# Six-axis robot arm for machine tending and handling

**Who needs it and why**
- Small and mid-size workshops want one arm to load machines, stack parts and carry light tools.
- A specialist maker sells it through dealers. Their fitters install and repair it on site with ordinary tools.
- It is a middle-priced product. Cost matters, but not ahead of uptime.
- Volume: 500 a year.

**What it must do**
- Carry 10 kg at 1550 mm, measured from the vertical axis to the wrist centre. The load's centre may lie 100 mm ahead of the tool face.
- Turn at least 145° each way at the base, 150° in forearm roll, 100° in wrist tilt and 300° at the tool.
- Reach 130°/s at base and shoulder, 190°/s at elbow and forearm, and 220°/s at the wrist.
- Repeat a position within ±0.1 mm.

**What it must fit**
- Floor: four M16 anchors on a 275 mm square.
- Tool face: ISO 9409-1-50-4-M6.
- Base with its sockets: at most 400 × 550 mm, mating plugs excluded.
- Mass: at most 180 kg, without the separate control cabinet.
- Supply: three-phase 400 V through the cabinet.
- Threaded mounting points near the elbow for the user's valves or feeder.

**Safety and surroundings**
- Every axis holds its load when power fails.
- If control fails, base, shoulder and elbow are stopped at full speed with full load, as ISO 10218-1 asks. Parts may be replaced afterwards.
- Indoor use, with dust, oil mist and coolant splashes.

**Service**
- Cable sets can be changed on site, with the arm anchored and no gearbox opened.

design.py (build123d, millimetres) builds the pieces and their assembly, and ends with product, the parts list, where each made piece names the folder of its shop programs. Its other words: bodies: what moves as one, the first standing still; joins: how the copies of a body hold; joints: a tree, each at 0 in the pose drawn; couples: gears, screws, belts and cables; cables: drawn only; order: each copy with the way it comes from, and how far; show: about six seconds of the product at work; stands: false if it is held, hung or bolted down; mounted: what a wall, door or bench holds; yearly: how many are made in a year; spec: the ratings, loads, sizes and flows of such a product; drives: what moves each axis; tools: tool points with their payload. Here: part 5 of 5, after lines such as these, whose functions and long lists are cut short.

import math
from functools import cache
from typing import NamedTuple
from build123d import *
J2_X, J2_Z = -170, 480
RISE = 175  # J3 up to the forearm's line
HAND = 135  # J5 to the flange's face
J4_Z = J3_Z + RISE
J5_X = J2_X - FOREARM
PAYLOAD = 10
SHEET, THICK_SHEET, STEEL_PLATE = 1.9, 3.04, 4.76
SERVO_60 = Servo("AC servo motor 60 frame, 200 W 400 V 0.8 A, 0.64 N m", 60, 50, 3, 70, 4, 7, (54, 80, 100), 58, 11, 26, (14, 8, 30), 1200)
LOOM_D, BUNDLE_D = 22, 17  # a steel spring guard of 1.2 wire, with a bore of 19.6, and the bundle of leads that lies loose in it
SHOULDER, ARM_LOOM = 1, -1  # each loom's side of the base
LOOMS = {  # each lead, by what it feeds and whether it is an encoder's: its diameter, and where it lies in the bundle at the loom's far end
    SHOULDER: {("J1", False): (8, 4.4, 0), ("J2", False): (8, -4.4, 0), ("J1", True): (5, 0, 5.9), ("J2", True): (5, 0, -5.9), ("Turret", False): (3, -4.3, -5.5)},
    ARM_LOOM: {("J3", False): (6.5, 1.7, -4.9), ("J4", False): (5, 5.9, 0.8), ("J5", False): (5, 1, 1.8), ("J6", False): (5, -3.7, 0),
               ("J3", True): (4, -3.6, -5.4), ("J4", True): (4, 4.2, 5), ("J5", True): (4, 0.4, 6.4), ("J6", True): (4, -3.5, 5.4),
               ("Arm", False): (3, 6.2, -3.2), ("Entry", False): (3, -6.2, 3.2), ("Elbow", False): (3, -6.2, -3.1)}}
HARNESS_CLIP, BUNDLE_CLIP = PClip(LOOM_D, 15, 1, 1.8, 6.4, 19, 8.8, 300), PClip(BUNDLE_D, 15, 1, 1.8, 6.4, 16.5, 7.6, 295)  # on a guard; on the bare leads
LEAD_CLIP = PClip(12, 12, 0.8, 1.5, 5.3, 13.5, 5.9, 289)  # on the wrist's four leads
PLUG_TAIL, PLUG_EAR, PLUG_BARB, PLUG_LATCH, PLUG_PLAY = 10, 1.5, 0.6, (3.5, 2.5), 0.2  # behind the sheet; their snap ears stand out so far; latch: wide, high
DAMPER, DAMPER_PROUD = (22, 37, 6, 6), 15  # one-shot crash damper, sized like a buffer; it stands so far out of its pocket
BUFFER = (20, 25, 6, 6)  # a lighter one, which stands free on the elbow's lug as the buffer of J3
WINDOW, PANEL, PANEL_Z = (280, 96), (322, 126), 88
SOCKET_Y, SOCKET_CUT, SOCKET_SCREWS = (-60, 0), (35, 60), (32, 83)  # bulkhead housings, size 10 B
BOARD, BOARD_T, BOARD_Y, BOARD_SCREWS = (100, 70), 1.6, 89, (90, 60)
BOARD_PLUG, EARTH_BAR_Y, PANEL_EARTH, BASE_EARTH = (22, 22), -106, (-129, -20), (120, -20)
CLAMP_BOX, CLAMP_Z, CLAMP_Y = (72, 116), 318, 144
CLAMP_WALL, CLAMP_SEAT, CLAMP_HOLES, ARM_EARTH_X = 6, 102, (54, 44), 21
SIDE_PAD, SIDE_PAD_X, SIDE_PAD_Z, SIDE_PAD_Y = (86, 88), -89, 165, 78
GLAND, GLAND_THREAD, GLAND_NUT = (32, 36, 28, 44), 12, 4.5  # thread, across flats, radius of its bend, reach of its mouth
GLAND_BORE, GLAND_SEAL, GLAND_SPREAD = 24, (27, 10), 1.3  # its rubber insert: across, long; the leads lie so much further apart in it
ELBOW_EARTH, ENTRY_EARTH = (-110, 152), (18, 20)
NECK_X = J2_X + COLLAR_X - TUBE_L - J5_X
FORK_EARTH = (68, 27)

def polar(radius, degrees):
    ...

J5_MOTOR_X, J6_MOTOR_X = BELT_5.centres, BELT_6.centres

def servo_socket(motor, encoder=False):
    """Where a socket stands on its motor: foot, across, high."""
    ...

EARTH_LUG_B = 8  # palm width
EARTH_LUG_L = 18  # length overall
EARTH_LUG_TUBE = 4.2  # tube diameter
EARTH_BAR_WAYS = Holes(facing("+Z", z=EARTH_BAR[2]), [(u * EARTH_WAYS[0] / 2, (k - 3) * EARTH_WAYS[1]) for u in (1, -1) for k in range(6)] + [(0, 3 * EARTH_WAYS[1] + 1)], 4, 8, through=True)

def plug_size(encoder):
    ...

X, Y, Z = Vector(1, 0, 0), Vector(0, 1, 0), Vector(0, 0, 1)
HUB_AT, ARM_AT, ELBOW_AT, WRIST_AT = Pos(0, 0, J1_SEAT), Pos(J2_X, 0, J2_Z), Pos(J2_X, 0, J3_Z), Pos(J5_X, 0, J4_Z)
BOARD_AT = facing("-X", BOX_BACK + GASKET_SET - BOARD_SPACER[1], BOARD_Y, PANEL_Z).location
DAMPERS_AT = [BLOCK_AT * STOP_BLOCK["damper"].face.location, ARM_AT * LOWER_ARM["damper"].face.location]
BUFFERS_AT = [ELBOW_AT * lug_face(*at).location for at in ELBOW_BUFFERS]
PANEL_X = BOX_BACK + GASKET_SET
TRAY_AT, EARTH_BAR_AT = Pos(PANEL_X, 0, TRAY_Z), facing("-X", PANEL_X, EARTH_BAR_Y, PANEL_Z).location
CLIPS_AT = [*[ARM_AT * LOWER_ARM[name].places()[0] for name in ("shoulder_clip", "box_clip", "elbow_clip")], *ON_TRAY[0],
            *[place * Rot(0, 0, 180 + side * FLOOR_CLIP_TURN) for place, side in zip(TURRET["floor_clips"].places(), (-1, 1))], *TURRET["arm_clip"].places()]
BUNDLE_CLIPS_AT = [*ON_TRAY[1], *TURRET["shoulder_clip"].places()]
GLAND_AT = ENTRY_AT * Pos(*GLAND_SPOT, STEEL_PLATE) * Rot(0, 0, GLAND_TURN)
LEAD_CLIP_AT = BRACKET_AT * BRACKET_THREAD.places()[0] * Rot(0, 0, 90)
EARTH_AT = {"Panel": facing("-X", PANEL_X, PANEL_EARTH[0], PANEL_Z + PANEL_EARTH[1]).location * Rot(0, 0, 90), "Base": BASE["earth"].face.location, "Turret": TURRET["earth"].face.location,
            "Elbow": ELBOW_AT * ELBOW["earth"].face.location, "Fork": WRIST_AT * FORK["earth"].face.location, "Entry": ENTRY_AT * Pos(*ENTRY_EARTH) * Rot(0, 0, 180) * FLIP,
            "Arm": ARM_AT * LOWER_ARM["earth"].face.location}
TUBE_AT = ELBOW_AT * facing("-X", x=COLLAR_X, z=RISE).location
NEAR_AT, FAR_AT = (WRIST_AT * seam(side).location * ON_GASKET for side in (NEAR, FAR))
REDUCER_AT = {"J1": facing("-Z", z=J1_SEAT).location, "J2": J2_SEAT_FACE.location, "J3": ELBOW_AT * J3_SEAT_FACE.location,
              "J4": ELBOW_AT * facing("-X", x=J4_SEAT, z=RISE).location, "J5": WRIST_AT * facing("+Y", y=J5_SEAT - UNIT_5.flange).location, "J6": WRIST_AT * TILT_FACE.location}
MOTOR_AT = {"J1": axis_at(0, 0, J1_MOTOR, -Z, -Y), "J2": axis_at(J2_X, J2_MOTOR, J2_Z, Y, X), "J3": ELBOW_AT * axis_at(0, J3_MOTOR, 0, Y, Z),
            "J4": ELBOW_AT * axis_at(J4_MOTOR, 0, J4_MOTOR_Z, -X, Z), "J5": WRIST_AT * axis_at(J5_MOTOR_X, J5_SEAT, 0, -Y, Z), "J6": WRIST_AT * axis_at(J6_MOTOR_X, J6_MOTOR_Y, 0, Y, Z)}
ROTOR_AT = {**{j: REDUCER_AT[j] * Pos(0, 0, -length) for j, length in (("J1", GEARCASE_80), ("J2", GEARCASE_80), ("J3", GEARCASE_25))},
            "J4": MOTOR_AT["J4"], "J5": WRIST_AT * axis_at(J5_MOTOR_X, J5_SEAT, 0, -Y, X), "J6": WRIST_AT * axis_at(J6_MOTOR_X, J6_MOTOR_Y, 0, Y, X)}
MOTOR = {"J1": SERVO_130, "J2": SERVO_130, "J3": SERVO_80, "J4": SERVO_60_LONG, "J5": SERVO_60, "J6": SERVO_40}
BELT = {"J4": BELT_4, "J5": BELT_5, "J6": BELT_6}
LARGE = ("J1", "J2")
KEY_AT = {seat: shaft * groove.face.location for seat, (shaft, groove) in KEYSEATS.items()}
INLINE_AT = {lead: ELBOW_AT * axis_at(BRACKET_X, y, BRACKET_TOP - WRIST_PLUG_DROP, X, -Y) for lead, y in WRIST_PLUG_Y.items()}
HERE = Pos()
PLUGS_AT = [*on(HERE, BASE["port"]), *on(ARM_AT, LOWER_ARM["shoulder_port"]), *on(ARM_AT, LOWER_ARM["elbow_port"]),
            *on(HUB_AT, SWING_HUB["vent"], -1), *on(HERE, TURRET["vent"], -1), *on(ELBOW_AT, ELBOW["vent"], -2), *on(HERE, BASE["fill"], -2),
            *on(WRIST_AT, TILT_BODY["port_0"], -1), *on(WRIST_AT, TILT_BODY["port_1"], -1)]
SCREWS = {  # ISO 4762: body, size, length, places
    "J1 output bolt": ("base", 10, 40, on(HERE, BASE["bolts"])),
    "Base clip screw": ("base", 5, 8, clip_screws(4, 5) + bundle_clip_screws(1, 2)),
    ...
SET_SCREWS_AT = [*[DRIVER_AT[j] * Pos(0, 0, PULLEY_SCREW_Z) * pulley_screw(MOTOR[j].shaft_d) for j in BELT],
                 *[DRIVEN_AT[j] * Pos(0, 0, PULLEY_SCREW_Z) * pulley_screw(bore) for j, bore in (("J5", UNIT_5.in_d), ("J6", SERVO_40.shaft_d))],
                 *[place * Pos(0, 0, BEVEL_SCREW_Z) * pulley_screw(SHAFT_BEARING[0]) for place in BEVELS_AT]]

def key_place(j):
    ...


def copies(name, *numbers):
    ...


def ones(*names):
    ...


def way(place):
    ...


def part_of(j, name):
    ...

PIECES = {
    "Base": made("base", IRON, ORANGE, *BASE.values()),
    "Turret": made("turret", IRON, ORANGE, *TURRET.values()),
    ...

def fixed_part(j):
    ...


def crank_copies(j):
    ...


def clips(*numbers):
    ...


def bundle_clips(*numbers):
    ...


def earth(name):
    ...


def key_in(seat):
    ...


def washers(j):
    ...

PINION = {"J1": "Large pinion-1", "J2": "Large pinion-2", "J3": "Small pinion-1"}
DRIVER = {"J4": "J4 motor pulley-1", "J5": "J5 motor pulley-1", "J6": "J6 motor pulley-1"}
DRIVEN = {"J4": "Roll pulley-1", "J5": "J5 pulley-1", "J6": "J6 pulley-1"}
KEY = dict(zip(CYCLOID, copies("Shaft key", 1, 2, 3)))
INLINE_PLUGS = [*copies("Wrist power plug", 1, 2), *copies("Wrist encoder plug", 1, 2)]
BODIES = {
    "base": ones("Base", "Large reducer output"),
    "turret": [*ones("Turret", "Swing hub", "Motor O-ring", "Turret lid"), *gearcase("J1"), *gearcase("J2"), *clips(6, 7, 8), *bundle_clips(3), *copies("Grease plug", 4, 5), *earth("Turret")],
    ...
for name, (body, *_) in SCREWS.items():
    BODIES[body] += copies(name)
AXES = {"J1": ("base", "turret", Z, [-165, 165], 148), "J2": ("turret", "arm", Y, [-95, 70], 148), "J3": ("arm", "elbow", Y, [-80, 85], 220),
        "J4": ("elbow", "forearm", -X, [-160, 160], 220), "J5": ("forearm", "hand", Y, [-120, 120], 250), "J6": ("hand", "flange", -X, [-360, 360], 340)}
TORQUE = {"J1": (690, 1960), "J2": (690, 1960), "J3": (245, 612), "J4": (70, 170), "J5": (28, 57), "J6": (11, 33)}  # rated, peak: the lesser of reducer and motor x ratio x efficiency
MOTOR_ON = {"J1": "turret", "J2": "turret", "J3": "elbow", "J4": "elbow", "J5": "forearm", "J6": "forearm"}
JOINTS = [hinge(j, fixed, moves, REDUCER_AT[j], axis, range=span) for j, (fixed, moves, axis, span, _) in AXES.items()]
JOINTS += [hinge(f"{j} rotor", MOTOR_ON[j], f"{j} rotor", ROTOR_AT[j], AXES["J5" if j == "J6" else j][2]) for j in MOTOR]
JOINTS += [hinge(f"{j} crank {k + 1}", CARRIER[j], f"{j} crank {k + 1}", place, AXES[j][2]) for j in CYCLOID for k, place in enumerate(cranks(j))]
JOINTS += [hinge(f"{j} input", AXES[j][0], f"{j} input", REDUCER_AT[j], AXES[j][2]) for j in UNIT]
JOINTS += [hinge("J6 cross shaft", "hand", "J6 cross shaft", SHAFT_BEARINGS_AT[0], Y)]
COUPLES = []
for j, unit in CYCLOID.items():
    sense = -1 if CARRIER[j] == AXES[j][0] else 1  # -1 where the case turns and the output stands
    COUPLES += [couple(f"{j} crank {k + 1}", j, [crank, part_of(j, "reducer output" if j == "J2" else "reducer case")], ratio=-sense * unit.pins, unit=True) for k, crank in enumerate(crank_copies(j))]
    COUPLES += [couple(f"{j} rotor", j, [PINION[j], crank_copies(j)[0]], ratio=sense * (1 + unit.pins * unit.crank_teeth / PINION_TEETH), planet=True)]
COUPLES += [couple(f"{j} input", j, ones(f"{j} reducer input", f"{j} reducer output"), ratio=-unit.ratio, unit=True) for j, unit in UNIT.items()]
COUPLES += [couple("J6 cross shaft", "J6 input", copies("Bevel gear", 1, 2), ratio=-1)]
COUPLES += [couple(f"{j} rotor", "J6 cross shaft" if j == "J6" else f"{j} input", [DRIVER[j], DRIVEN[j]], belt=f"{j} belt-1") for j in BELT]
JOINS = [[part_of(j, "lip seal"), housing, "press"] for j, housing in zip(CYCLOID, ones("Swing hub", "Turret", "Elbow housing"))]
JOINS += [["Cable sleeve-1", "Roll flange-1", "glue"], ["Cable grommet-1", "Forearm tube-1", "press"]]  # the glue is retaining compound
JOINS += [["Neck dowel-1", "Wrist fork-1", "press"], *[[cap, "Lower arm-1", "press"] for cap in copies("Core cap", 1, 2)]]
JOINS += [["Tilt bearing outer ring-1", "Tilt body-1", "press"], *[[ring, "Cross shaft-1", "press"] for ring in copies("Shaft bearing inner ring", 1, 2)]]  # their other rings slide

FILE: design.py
JOINS += [[plug, "Plug bracket-1", "snap"] for plug in INLINE_PLUGS]


# ---- Order of assembly
def put(names, come_from, travel=60):
    return {"put": [names] if isinstance(names, str) else names, "from": list(come_from), "travel": travel}


def drive_in(name, *numbers):
    _, m, length, places = SCREWS[name]
    return put(copies(name, *numbers), way(places[numbers[0] - 1 if numbers else 0]), length + 1)


def swing_in(name, axis):
    """Screws in scallops round an axis: each is offered from the side, then driven."""
    steps = []
    for copy, place in zip(copies(name), SCREWS[name][3]):
        outward = place.position - axis.position
        outward -= Vector(way(axis)) * outward.dot(Vector(way(axis)))
        steps.append({"put": [copy], "path": [[(SCREWS[name][2] + 2) * v for v in way(place)], [round(v, 1) for v in outward]]})
    return steps


def earth_on(name, travel):
    return [*[put(copy, way(EARTH_AT[name]), travel) for copy in earth(name)], drive_in(f"{name} earth screw")]


def set_screw(number):
    return put(f"Set screw-{number}", way(SET_SCREWS_AT[number - 1]), 10)


def key_on(seat):
    return put(key_in(seat), way(KEY_AT[seat]), 8)


def clips_on(*numbers):
    return [put(clips(k), way(CLIPS_AT[k - 1]), 20) for k in numbers]


def bundle_clips_on(*numbers):
    return [put(bundle_clips(k), way(BUNDLE_CLIPS_AT[k - 1]), 20) for k in numbers]


def damper_on(number):
    return put(f"Crash damper-{number}", way(DAMPERS_AT[number - 1]), DAMPER[1] - DAMPER_PROUD + DAMPER[3] + 1)


def buffer_on(number):
    return put(f"Stop buffer-{number}", way(BUFFERS_AT[number - 1]), BUFFER[3] + 1)


def group(name, *steps):
    return {"group": name, "steps": list(steps)}


def motor_unit(j):
    return {"put": [*fixed_part(j), part_of(j, "motor rotor")]}


def geared_motor(j):
    return group(f"{j} motor", motor_unit(j), put(KEY[j], way(key_place(j)), 10), put(PINION[j], way(ROTOR_AT[j]), 55), drive_in(f"{j} pinion screw"))


def belted_motor(j, *more):
    ahead = way(ROTOR_AT[j])
    return group(f"{j} motor", motor_unit(j), put(f"{j} motor plate-1", ahead, 30), drive_in(f"{j} motor screw"), key_on(f"{j} rotor"), put(DRIVER[j], ahead, 30),
                 set_screw(list(BELT).index(j) + 1), *more)

def cycloid_unit(j):
    return group(f"{j} reducer", {"put": [part_of(j, "reducer case"), part_of(j, "reducer output"), *crank_copies(j)]}, put(part_of(j, "O-ring"), -Vector(way(REDUCER_AT[j])), 15))


def unit_parts(j):
    return ones(*[f"{j} reducer {name}" for name in ("housing", "output", "input")])


def bearing(name, k=1):
    return [f"{name} bearing {ring} ring-{k}" for ring in ("inner", "outer")]


def belt_on(j):
    return {"put": [f"{j} belt-1"], "in_place": "wound"}  # an endless belt: hooked over the slack motor's pulley, then slid on at the other's open side


# The base stands on a trestle, for the bolts from below. The reducers' output faces and the J6 reducer's seat get a bead of liquid gasket; each gearcase and the tilt body are
# filled with grease through their ports. The tilt bearing is pressed in through the far cheek's bore, with a sleeve on its outer ring. The J4 belt goes in hanging on its motor's pulley.
# Both harnesses are made and tested complete with their plugs. The main one goes in last, on its panel and tray, through the box, up the turret's slots and into the split gland.
# The wrist's goes from the elbow forward through the sleeve before the wrist is bolted on, and the grommet is closed round it and pressed into the tube.
# They are changed the same way, with the robot anchored and no joint opened; for the wrist's, the wrist comes off the tube and goes back on its dowel.
ORDER = [
    {"put": ["Base-1"]}, put("Grease plug-7", way(PLUGS_AT[6]), 12), *earth_on("Base", 160),
    group("swing stop", {"put": ["Swing stop-1"]}, put("Swing buffer-1", -Y, 8), put("Swing buffer-2", Y, 8)), put("@swing stop", Z, 30), drive_in("Swing stop screw"),
    cycloid_unit("J1"),
    group("swing", {"put": ["Swing hub-1"]}, put("Large lip seal-1", Z, 20), put("@J1 reducer", -Z), drive_in("J1 case bolt"), put("Grease plug-4", Z, 12), put("Motor O-ring-1", Z, 10)),
    group("turret", {"put": ["Turret-1"]}, put("@swing", -Z), drive_in("Hub bolt"), put("Grease plug-5", way(PLUGS_AT[4]), 12)),
    put("@turret", Z, 140), drive_in("J1 output bolt"), put("Grease plug-1", -Z, 10),
    geared_motor("J1"), {"put": ["@J1 motor"], "path": [[0, 0, 70], [16, 0, 20], [29, 0, 5], [0, 0, 340]]}, drive_in("J1 motor screw"),
    cycloid_unit("J2"), put("@J2 reducer", Y), drive_in("J2 case bolt"), put("Large lip seal-2", -Y, 20),
    geared_motor("J2"), put("@J2 motor", -Y, 110), drive_in("J2 motor screw"),
    group("arm", {"put": ["Lower arm-1"]}, put(copies("Core cap", 1, 2), Y, 10), put("Stop block-1", -Y, 12), drive_in("Stop screw"), damper_on(1), damper_on(2)),
    put("@arm", Y, 110), put(washers("J2"), Y, 15), drive_in("J2 output bolt"), put("Grease plug-2", Y, 10),
    cycloid_unit("J3"), geared_motor("J3"), belted_motor("J4", belt_on("J4")),
    group("J4 reducer", {"put": unit_parts("J4")}, put("Roll pulley-1", X, 10), drive_in("J4 pulley screw")),
    group("elbow", {"put": ["Elbow housing-1"]}, *earth_on("Elbow", 145), put("Grease plug-6", X, 12), buffer_on(1), buffer_on(2),
          put("@J3 reducer", Y), drive_in("J3 case bolt"), put("J3 lip seal-1", -Y, 110), put("@J3 motor", -Y, 170), drive_in("J3 motor screw"),
          put("@J4 reducer", -X, 80), drive_in("J4 case screw"), put("@J4 motor", X, 150), put(washers("J4"), X, 15), drive_in("J4 plate screw")),
    put("@elbow", -Y, 160), put(washers("J3"), Y, 20), drive_in("J3 output bolt"), put("Grease plug-3", Y, 10),
    put("Roll flange-1", -X, 20), drive_in("J4 output screw"), put("Cable sleeve-1", -X, 100), put("Forearm tube-1", -X, 30), *swing_in("Collar screw", TUBE_AT),
    put("Cable grommet-1", -X, 30),
    group("cross shaft", {"put": ["Cross shaft-1"]}, put(bearing("Shaft", 1), -Y, 35), put(bearing("Shaft", 2), Y, 35)),
    group("trunnion", {"put": ["Trunnion-1"]}, put("@cross shaft", Y, 55), put("Circlip-1", Y, 30), put("Gear spacer-1", -Y, 25), put("Gear shim-1", -Y, 20),
          key_on("cross gear"), put("Bevel gear-1", -Y, 20), set_screw(6), key_on("cross pulley"), put(DRIVEN["J6"], Y, 25), set_screw(5)),
    group("J5 reducer", {"put": unit_parts("J5")}, key_on("J5 input"), put(DRIVEN["J5"], -Y, 25), set_screw(4)),
    group("J6 reducer", {"put": unit_parts("J6")}, put("Gear shim-2", X, 20), key_on("J6 input"), put("Bevel gear-2", X, 20), set_screw(7)),
    belted_motor("J5"), belted_motor("J6"), group("tilt", {"put": ["Tilt body-1"]}, put(copies("Grease plug", 8, 9), -Z, 12)),
    group("wrist", {"put": ["Wrist fork-1"]}, put("Neck dowel-1", X, 12), *earth_on("Fork", 35), put("@tilt", -X, 120), put("@J5 reducer", -Y), drive_in("J5 case screw"), drive_in("J5 output screw"),
          put(bearing("Tilt"), Y, 30), put("@trunnion", Y, 90), drive_in("Trunnion screw"), put("@J6 reducer", -X, 80), drive_in("J6 case screw"), put("Tool flange-1", -X, 20), drive_in("Flange screw"),
          put("@J5 motor", -Y, 140), belt_on("J5"), put(washers("J5"), -Y, 15), drive_in("J5 plate screw"),
          put("@J6 motor", Y, 140), belt_on("J6"), put(washers("J6"), Y, 15), drive_in("J6 plate screw")),
    put("@wrist", -X, 30), *swing_in("Neck screw", TUBE_AT),
    group("panel", {"put": ["Connector panel-1"]}, put(ones("Power socket", "Signal socket"), X, 25), drive_in("Socket screw"), *earth_on("Panel", 10), put("Earth bar-1", -X, 10), drive_in("Earth bar screw"),
          put("Loom tray-1", -X, 20), drive_in("Tray screw"), *clips_on(4, 5), *bundle_clips_on(1, 2), drive_in("Base clip screw"),
          put(copies("Board spacer", 1, 2, 3, 4), -X, 10), drive_in("Spacer screw"), put("Battery board-1", -X, 15), drive_in("Board screw")),
    put("Panel gasket-1", X, 10), {"put": ["@panel"], "path": [[50, 0, 0], [0, 0, 5], [100, 0, 0]]}, drive_in("Panel screw"),
    *clips_on(6, 7, 8), *bundle_clips_on(3), drive_in("Turret clip screw"), *earth_on("Turret", 100), put("Turret lid-1", Z, 20), drive_in("Lid screw"),
    *clips_on(1, 2, 3), drive_in("Arm clip screw"), *earth_on("Arm", 50), put("Clamp cover-1", Y, 20), drive_in("Clamp cover screw"),
    group("entry", {"put": ["Entry plate-1"]}, put(ones("Loom gland", "Gland seal"), Y, 15), put("Gland nut-1", -Y, 10), *earth_on("Entry", 10)),
    put("Entry gasket-1", Y, 10), put("@entry", Y, 30), drive_in("Entry screw"),
    group("plugs", {"put": ["Plug bracket-1"]}, put(INLINE_PLUGS, -X, 20), put(ones("Lead clip", "Lead clip liner"), -Z, 10), drive_in("Lead clip screw")),
    put("@plugs", X, 100), drive_in("Bracket screw"),
    put("Cap gasket-1", -Y, 70), put("Elbow cap-1", -Y, 70), drive_in("Cap screw"), put("Rear gasket-1", X, 10), put("Rear cover-1", X, 30), drive_in("Rear cover screw"),
    put("Wrist gasket-1", way(NEAR_AT), 30), put("Near cover-1", way(NEAR_AT), 30), drive_in("Near cover screw"),
    put("Wrist gasket-2", way(FAR_AT), 30), put("Far cover-1", way(FAR_AT), 30), drive_in("Far cover screw"),
]


# ---- Harness
def corners_of(runs):
    return [(body, (place * Pos(corner)).position) for body, place, *corners in runs for corner in corners]


def bends(d, *runs):
    """Stations (body, point, heading) along runs of corners, each run (body, place, corners ...). Every corner becomes a bend of four diameters, or as much as fits."""
    path = corners_of(runs)
    legs = [b - a for (_, a), (_, b) in zip(path, path[1:])]
    cuts = [0, *[4 * d * math.tan(math.radians(a.get_angle(b) / 2)) for a, b in zip(legs, legs[1:])], 0]
    fits = [min(1, (leg.length - 0.3) / (cuts[k] + cuts[k + 1] + 0.01)) for k, leg in enumerate(legs)]
    legs = [leg.normalized() for leg in legs]
    stations = [(*path[0], legs[0])]
    for k, (body, corner) in enumerate(path[1:-1], 1):
        cut = max(cuts[k] * min(fits[k - 1], fits[k]), 0.4)
        stations += [(body, corner - legs[k - 1] * cut, legs[k - 1]), (body, corner + legs[k] * cut, legs[k])]
    return stations + [(*path[-1], legs[-1])]


def cable(d, stations, finish="black rubber"):
    return {"d": d, "finish": finish, "through": [[body, [round(v, 3) for v in at], [round(v, 4) for v in along]] for body, at, along in stations]}


def beside(aside, *runs):
    """The runs of a lead that starts so far aside from the middle of its bundle, and follows it round each corner."""
    path = corners_of(runs)
    legs = [(b - a).normalized() for (_, a), (_, b) in zip(path, path[1:])]
    lead, aside = [], Vector(aside)
    for (body, corner), a, b in zip(path, legs[:1] + legs, legs + legs[-1:]):
        aside -= a * (aside.dot(a + b) / a.dot(a + b))
        lead.append((body, HERE, corner + aside))
        aside -= b * aside.dot(b)
    return lead


def plug(j, encoder, side, run=0):
    """The last leg of a motor's lead, into the side of its angled plug."""
    foot, across, high = servo_socket(MOTOR[j], encoder)
    middle = (MOTOR_AT[j] * Pos(foot + X * high * (0.78 if j in LARGE else 0.55))).position
    half = across * (0.4 if j in LARGE else 0.6 if abs(side.dot(Vector(way(MOTOR_AT[j])))) > 0.5 else 0.5)
    return MOTOR_ON[j], HERE, *[middle + side * (half + run)] * bool(run), middle + side * half


SOCKET_BACK, LUG_AXIS = PANEL_X + STEEL_PLATE - 16, EARTH_LUG_TUBE / 2
EARTH_GREEN = "#b5c820 plastic"
FOLD_TURN, FOLD_REACH, FOLD_RUNS = 140, 66, ((102, 40), (138, 167))  # the rolling loops round the J1 reducer: degrees from the back to their folds; their radius; radius and z of each run
WRIST_LEADS = {("J5", False): (2.7, -2.1), ("J6", False): (-2.7, -2.1), ("J5", True): (2.3, 3.2), ("J6", True): (-2.3, 3.2)}  # where each lies in their clip
LEAD_TURN_X, SOCKET_RUN = -3, 27  # where the wrist's leads turn back in the elbow; straight at the tray and at a socket
EARTHED = ["Panel", "Base", "Turret", "Arm", "Elbow", "Entry", *MOTOR, "feed"]  # the earth bar's ways


def in_clip(clip, place, *along):
    return [(place * Pos(-clip.reach, y, clip.height)).position for y in along]


def through_clip(body, number, *along):
    return body, HERE, *in_clip(HARNESS_CLIP, CLIPS_AT[number - 1], *along)


def through_swing(side, beyond):
    """From the tray round the drum's floor, up the fold, back under the turret, and through its slot and the clip on its floor."""
    k, fold, ((inner, low), (outer, high)) = (side + 1) // 2, Rot(0, 0, side * FOLD_TURN), FOLD_RUNS
    return (through_clip("base", 4 + k, side * 10, -side * 45), ("base", HERE, (*polar(inner + 11, side * 70), low + 10)),
            ("base", fold, (inner, -side * 42, low), (inner, side * FOLD_REACH, low)), ("turret", fold, (outer, side * FOLD_REACH, high), (outer, -side * 37, high)),
            ("turret", HERE, *[(*polar(outer + 2, side * turn), high) for turn in (90, 54)]), through_clip("turret", 6 + k, -side * 33, side * beyond))


# The looms cross behind the J1 motor, the arm's above. Its guard has 25 of slack at J2 and at J3, beyond the longest span in their ranges
GUARDS = {SHOULDER: bends(LOOM_D, *through_swing(SHOULDER, 10)),
          ARM_LOOM: bends(LOOM_D, *through_swing(ARM_LOOM, 36), ("turret", HERE, (140, 46, 258)), through_clip("turret", 8, -96, 82),
                          ("turret", HERE, (-76, 116, 388), (J2_X, 118, 430)), through_clip("arm", 1, -16), through_clip("arm", 2, 60), through_clip("arm", 3, -40, 21),
                          ("elbow", ELBOW_AT, (48, 134, 44)), ("elbow", GLAND_AT, (GLAND[3] + 33, 0, GLAND[2]), (GLAND[2], 0, GLAND[2])))}


def onward(d, stations, run, *runs):
    """These stations, and from the last straight on for a run, then by more corners."""
    body, at, along = stations[-1]
    return stations[:-1] + bends(d, (body, HERE, at, at + along * run), *runs)


def backward(stations):
    return [(body, at, -along) for body, at, along in stations[::-1]]


def on_tray(side):
    return [("base", at, -X) for at in in_clip(BUNDLE_CLIP, BUNDLE_CLIPS_AT[(side + 1) // 2], side * 9, -side * 9)]


# Each bundle is gripped bare at both ends, so that no pull reaches a plug: on the tray, and in the turret's clip or the gland's insert
BUNDLES = {SHOULDER: on_tray(SHOULDER) + onward(8, GUARDS[SHOULDER], 20, ("turret", HERE, (104, -14, 219), (96, -58, 220)), ("turret", HERE, *in_clip(BUNDLE_CLIP, BUNDLE_CLIPS_AT[2], 32, -8))),
           ARM_LOOM: on_tray(ARM_LOOM) + GUARDS[ARM_LOOM] + [("elbow", (GLAND_AT * Pos(0, 0, -z)).position, -Y) for z in (0, GLAND_THREAD)]}


def in_bundle(side, j, encoder):
    """The stations of one lead, from the tray to the bundle's far end."""
    _, u, v = LOOMS[side][j, encoder]
    stations, aside, after = [], Vector(0, u, v) if side == SHOULDER else Vector(u, 0, v), BUNDLES[side][-1][2]
    for body, at, along in BUNDLES[side][::-1]:
        aside -= (along + after) * (aside.dot(along) / (1 + along.dot(after)))
        spread = GLAND_SPREAD if side == ARM_LOOM and len(stations) < 2 else 1
        stations, after = [(body, at + aside * spread, along), *stations], along
    return stations


def into_bar(name, run):
    """The last leg of an earth lead, into its way."""
    mouth = EARTH_BAR_AT * EARTH_BAR_WAYS.places()[EARTHED.index(name)]
    return "base", mouth, (0, 0, run), (0, 0, -EARTH_BAR_WAYS.depth)


def to_panel(side, j, encoder):
    """From the tray to an earth lead's way in the bar, or to a motor lead's contacts: the shoulder's lie in the lower half of each socket, the arm's in the upper."""
    d, start, middle = LOOMS[side][j, encoder][0], backward(in_bundle(side, j, encoder)[:1]), BUNDLES[side][0][1]
    if j not in MOTOR:
        return onward(d, start, SOCKET_RUN - 5, into_bar(j, SOCKET_RUN))
    socket = Vector(SOCKET_BACK, SOCKET_Y[encoder], PANEL_Z - side * 14)
    return bends(d, *beside(start[0][1] - middle, ("base", HERE, middle, middle + X * SOCKET_RUN, socket - X * SOCKET_RUN, socket)))


def loom_lead(side, j, encoder, run, *corners):
    """One length from the panel, along its bundle, and on by corners to a last leg."""
    d, stations = LOOMS[side][j, encoder][0], in_bundle(side, j, encoder)
    if j == "Arm":  # its earth lead leaves between the guard's coils, on the way up to the clamp box
        stations = stations[: [body for body, *_ in stations].index("arm") + 2]
    body = stations[-1][0]
    stations = onward(d, stations, run, (body, {"arm": ARM_AT, "elbow": ELBOW_AT}.get(body, HERE), *corners[:-1]), corners[-1])
    return cable(d, backward(to_panel(side, j, encoder))[:-1] + stations, "black rubber" if j in MOTOR else EARTH_GREEN)


def earth_core(side, j):
    """Leaves its power lead where the sheath ends, behind the socket."""
    (body, before, _), (_, after, _) = to_panel(side, j, False)[-3:-1]
    return cable(2.5, bends(2.5, (body, HERE, (before + after) / 2), into_bar(j, 16)), EARTH_GREEN)


def inline(j, encoder, *along):
    """Corners so far beyond an end of a plug on the elbow's bracket."""
    return "elbow", INLINE_AT[j, encoder], *[(0, 0, z - PLUG_TAIL + plug_size(encoder)[2] * (z > 0)) for z in along]


def wrist_lead(j, encoder, *corners):
    """From its plug in the elbow through the clip, back round a loop, through the hollow of J4 and over the motors: the 520 from clip to grommet take a twist of 180 degrees, and the J4 stop allows about 162."""
    d, clip = LOOMS[ARM_LOOM][j, encoder][0], (ELBOW_AT.inverse() * LEAD_CLIP_AT * Pos(-LEAD_CLIP.reach, 0, LEAD_CLIP.height)).position
    loop = ("elbow", ELBOW_AT, clip - X * 13, (LEAD_TURN_X, 0, clip.Z), (LEAD_TURN_X, 0, RISE)), ("forearm", WRIST_AT, (NECK_X - 16, 0, 0))
    return cable(d, bends(d, inline(j, encoder, 0.01, 7), *beside((0, *WRIST_LEADS[j, encoder]), *loop), ("forearm", WRIST_AT, *corners[:-1]), corners[-1]))


def into_lug(name, body, run):
    """The last leg of an earth lead, from so far off the screw."""
    return body, EARTH_AT[name], (run, 0, LUG_AXIS), (EARTH_LUG_L - EARTH_LUG_B / 2, 0, LUG_AXIS)


def earth_lead(name, run, *corners):
    """From the earth bar into a lug in the base."""
    body, mouth, *leg = into_bar(name, SOCKET_RUN)
    return cable(3, bends(3, (body, mouth, *leg[::-1]), (body, HERE, *corners), into_lug(name, body, run)), EARTH_GREEN)


# Rails, all from the cabinet through the two base sockets; the cabinet holds the breakers and fuses, and each drive trips on its motor's overload:
#   six servo drives, 3 x 400 V: J1, J2 5.4 A (16 A peak), J3 3.3 A (10), J4 1.5 A (4.5), J5 0.8 A (2.4), J6 0.5 A (1.5)
#   brakes 24 V, 2.8 A in all, one output a motor, in the power leads; the cabinet's two-channel stop circuit cuts drives and brake outputs, and the springs close the brakes
#   encoders 5 V, 0.6 A, one RS-485 pair to each drive; 3.6 V from the battery board while the cabinet is off
#   earth: 4 mm2 from the power socket's earth terminal to the bar; its twelve ways take each motor's earth core and the leads to panel, base, turret, lower arm, elbow and entry plate.
#   The fork is earthed through the J5 motor's core. The power socket is left with 18 phases and 12 brake wires.
# Each motor has a power lead of six cores (8 across for 1.5 mm2, 6.5 for 0.75, 5 for 0.5 and 0.34) and a screened encoder lead; those of J5 and J6 part at the elbow's bracket.
# The leads lie loose and greased in two spring guards, which they fill by half, so each bends on its own: 8 diameters for the thickest in the J1 loop.
CABLES = [
    *[cable(LOOM_D, guard, "zinc steel") for guard in GUARDS.values()],
    cable(3, bends(3, ("base", BOARD_AT, (*BOARD_PLUG, BOARD_T), (*BOARD_PLUG, 24)), ("base", HERE, (247, SOCKET_Y[1] + 14, PANEL_Z), (SOCKET_BACK, SOCKET_Y[1] + 14, PANEL_Z)))),
    loom_lead(SHOULDER, "J1", False, 26, plug("J1", False, -Z)),
    loom_lead(SHOULDER, "J1", True, 46, (-30, -100, 320), (-34, -72, 360), plug("J1", True, -X)),
    loom_lead(SHOULDER, "J2", False, 62, (-44, -130, 310), plug("J2", False, -Z, 90)),
    loom_lead(SHOULDER, "J2", True, 80, (-56, -122, 300), (-70, -156, 385), plug("J2", True, -Z, 45)),
    loom_lead(ARM_LOOM, "J3", False, 114, (-66, -44, 95), (-38, -42, 53), (-34, -84, 47), plug("J3", False, -X)),
    loom_lead(ARM_LOOM, "J3", True, 122, (-80, -52, 100), (-44, -48, 62), (-28, -58, 55), (-27, -120, 52), plug("J3", True, -X, 17)),
    loom_lead(ARM_LOOM, "J4", False, 22, plug("J4", False, Y, 14)),
    loom_lead(ARM_LOOM, "J4", True, 22, (-35, 40, 160), plug("J4", True, Y, 20)),
    loom_lead(ARM_LOOM, "J5", False, 32, (-113, 20, 168), inline("J5", False, -16, -0.01)),
    loom_lead(ARM_LOOM, "J5", True, 18, (-110, 36, 176), inline("J5", True, -15, -0.01)),
    loom_lead(ARM_LOOM, "J6", False, 62, (-113, -16, 162), inline("J6", False, -16, -0.01)),
    loom_lead(ARM_LOOM, "J6", True, 76, (-110, -30, 168), inline("J6", True, -15, -0.01)),
    wrist_lead("J5", False, (208, 6, 28), (170, 12, 38), (108, 14, 38), plug("J5", False, -X, 17)),
    wrist_lead("J5", True, (210, 10, 24), (184, 12, 38), plug("J5", True, X, 24)),
    wrist_lead("J6", False, (208, -4, 30), (156, -12, 38), (156, 25, 38), plug("J6", False, -X)),
    wrist_lead("J6", True, (210, -10, 24), (176, -14, 34), (148, -16, 40), (148, -42, 40), plug("J6", True, -X)),
    cable(4, bends(4, ("base", HERE, *[(x, SOCKET_Y[0] - 13, PANEL_Z + 26) for x in (SOCKET_BACK, SOCKET_BACK - SOCKET_RUN)]), into_bar("feed", 16)), EARTH_GREEN),
    *[earth_core(side, j) for side, leads in LOOMS.items() for j, encoder in leads if j in MOTOR and not encoder],
    earth_lead("Panel", 34, (232, PANEL_EARTH[0], PANEL_Z + PANEL_EARTH[1] + 34)),
    earth_lead("Base", 112, (228, -120, 130), (228, -150, 130), (232, -150, 32)),  # long enough for the panel to come right out
    loom_lead(SHOULDER, "Turret", False, 12, into_lug("Turret", "turret", 30)),
    loom_lead(ARM_LOOM, "Arm", False, 20, (6, CLAMP_SEAT + 9, CLAMP_Z - 56), (8, CLAMP_SEAT + 8, CLAMP_Z - 42), into_lug("Arm", "arm", 24)),
    loom_lead(ARM_LOOM, "Entry", False, 12, (SIDE_PAD_X - ENTRY_EARTH[0] + 27, 54, SIDE_PAD_Z + ENTRY_EARTH[1]), into_lug("Entry", "elbow", 27)),
    loom_lead(ARM_LOOM, "Elbow", False, 98, into_lug("Elbow", "elbow", 30)),
    cable(3, bends(3, ("forearm", WRIST_AT, (J5_MOTOR_X + SERVO_60.socket[0] / 2, -32, 34.4), (174, -34, 32), (174, -64.5, FORK_EARTH[1]), (102, -64.5, FORK_EARTH[1])), into_lug("Fork", "forearm", 23)), EARTH_GREEN),
]

product = {
    "name": "Six-axis industrial robot arm, 10 kg, 1550 mm",
    "yearly": 500,
    "pieces": PIECES,
    "bodies": BODIES,
    "joins": JOINS,
    "joints": JOINTS,
    "couples": COUPLES,
    "drives": [{"joint": j, "by": [part_of(j, "motor stator"), part_of(j, "motor rotor")], "rated": TORQUE[j][0], "peak": TORQUE[j][1], "speed": AXES[j][4], "brake": True,
                **({"with": "J5"} if j == "J6" else {})} for j in AXES],
    "tools": [{"on": "Tool flange-1", "at": [J5_X - HAND, 0, J4_Z], "payload_kg": PAYLOAD}],
    "cables": CABLES,
    "order": ORDER,
    "show": [
        {"move": {"J1": -60, "J2": -35, "J3": -10, "J5": -45}, "seconds": 1.3},
        {"move": {"J2": -55, "J3": -5, "J5": -30, "J6": 90}, "seconds": 0.7},
        {"move": {"J1": 20, "J2": 15, "J3": 10, "J4": 90, "J5": 70}, "seconds": 1.2},
        {"move": {"J1": 110, "J2": -45, "J3": -15, "J4": 0, "J5": -30, "J6": -270}, "seconds": 1.5},
        {"move": {"J1": 0, "J2": 0, "J3": 0, "J5": 0, "J6": 0}, "seconds": 1.4},
    ],
    "stands": False,
    "mounted": ["Base-1"],
    "spec": {"grams": 150000, "volts": 400, "mates": [["Tool flange-1", "PCD 50"], ["Base-1", "holes 275"]]},
}
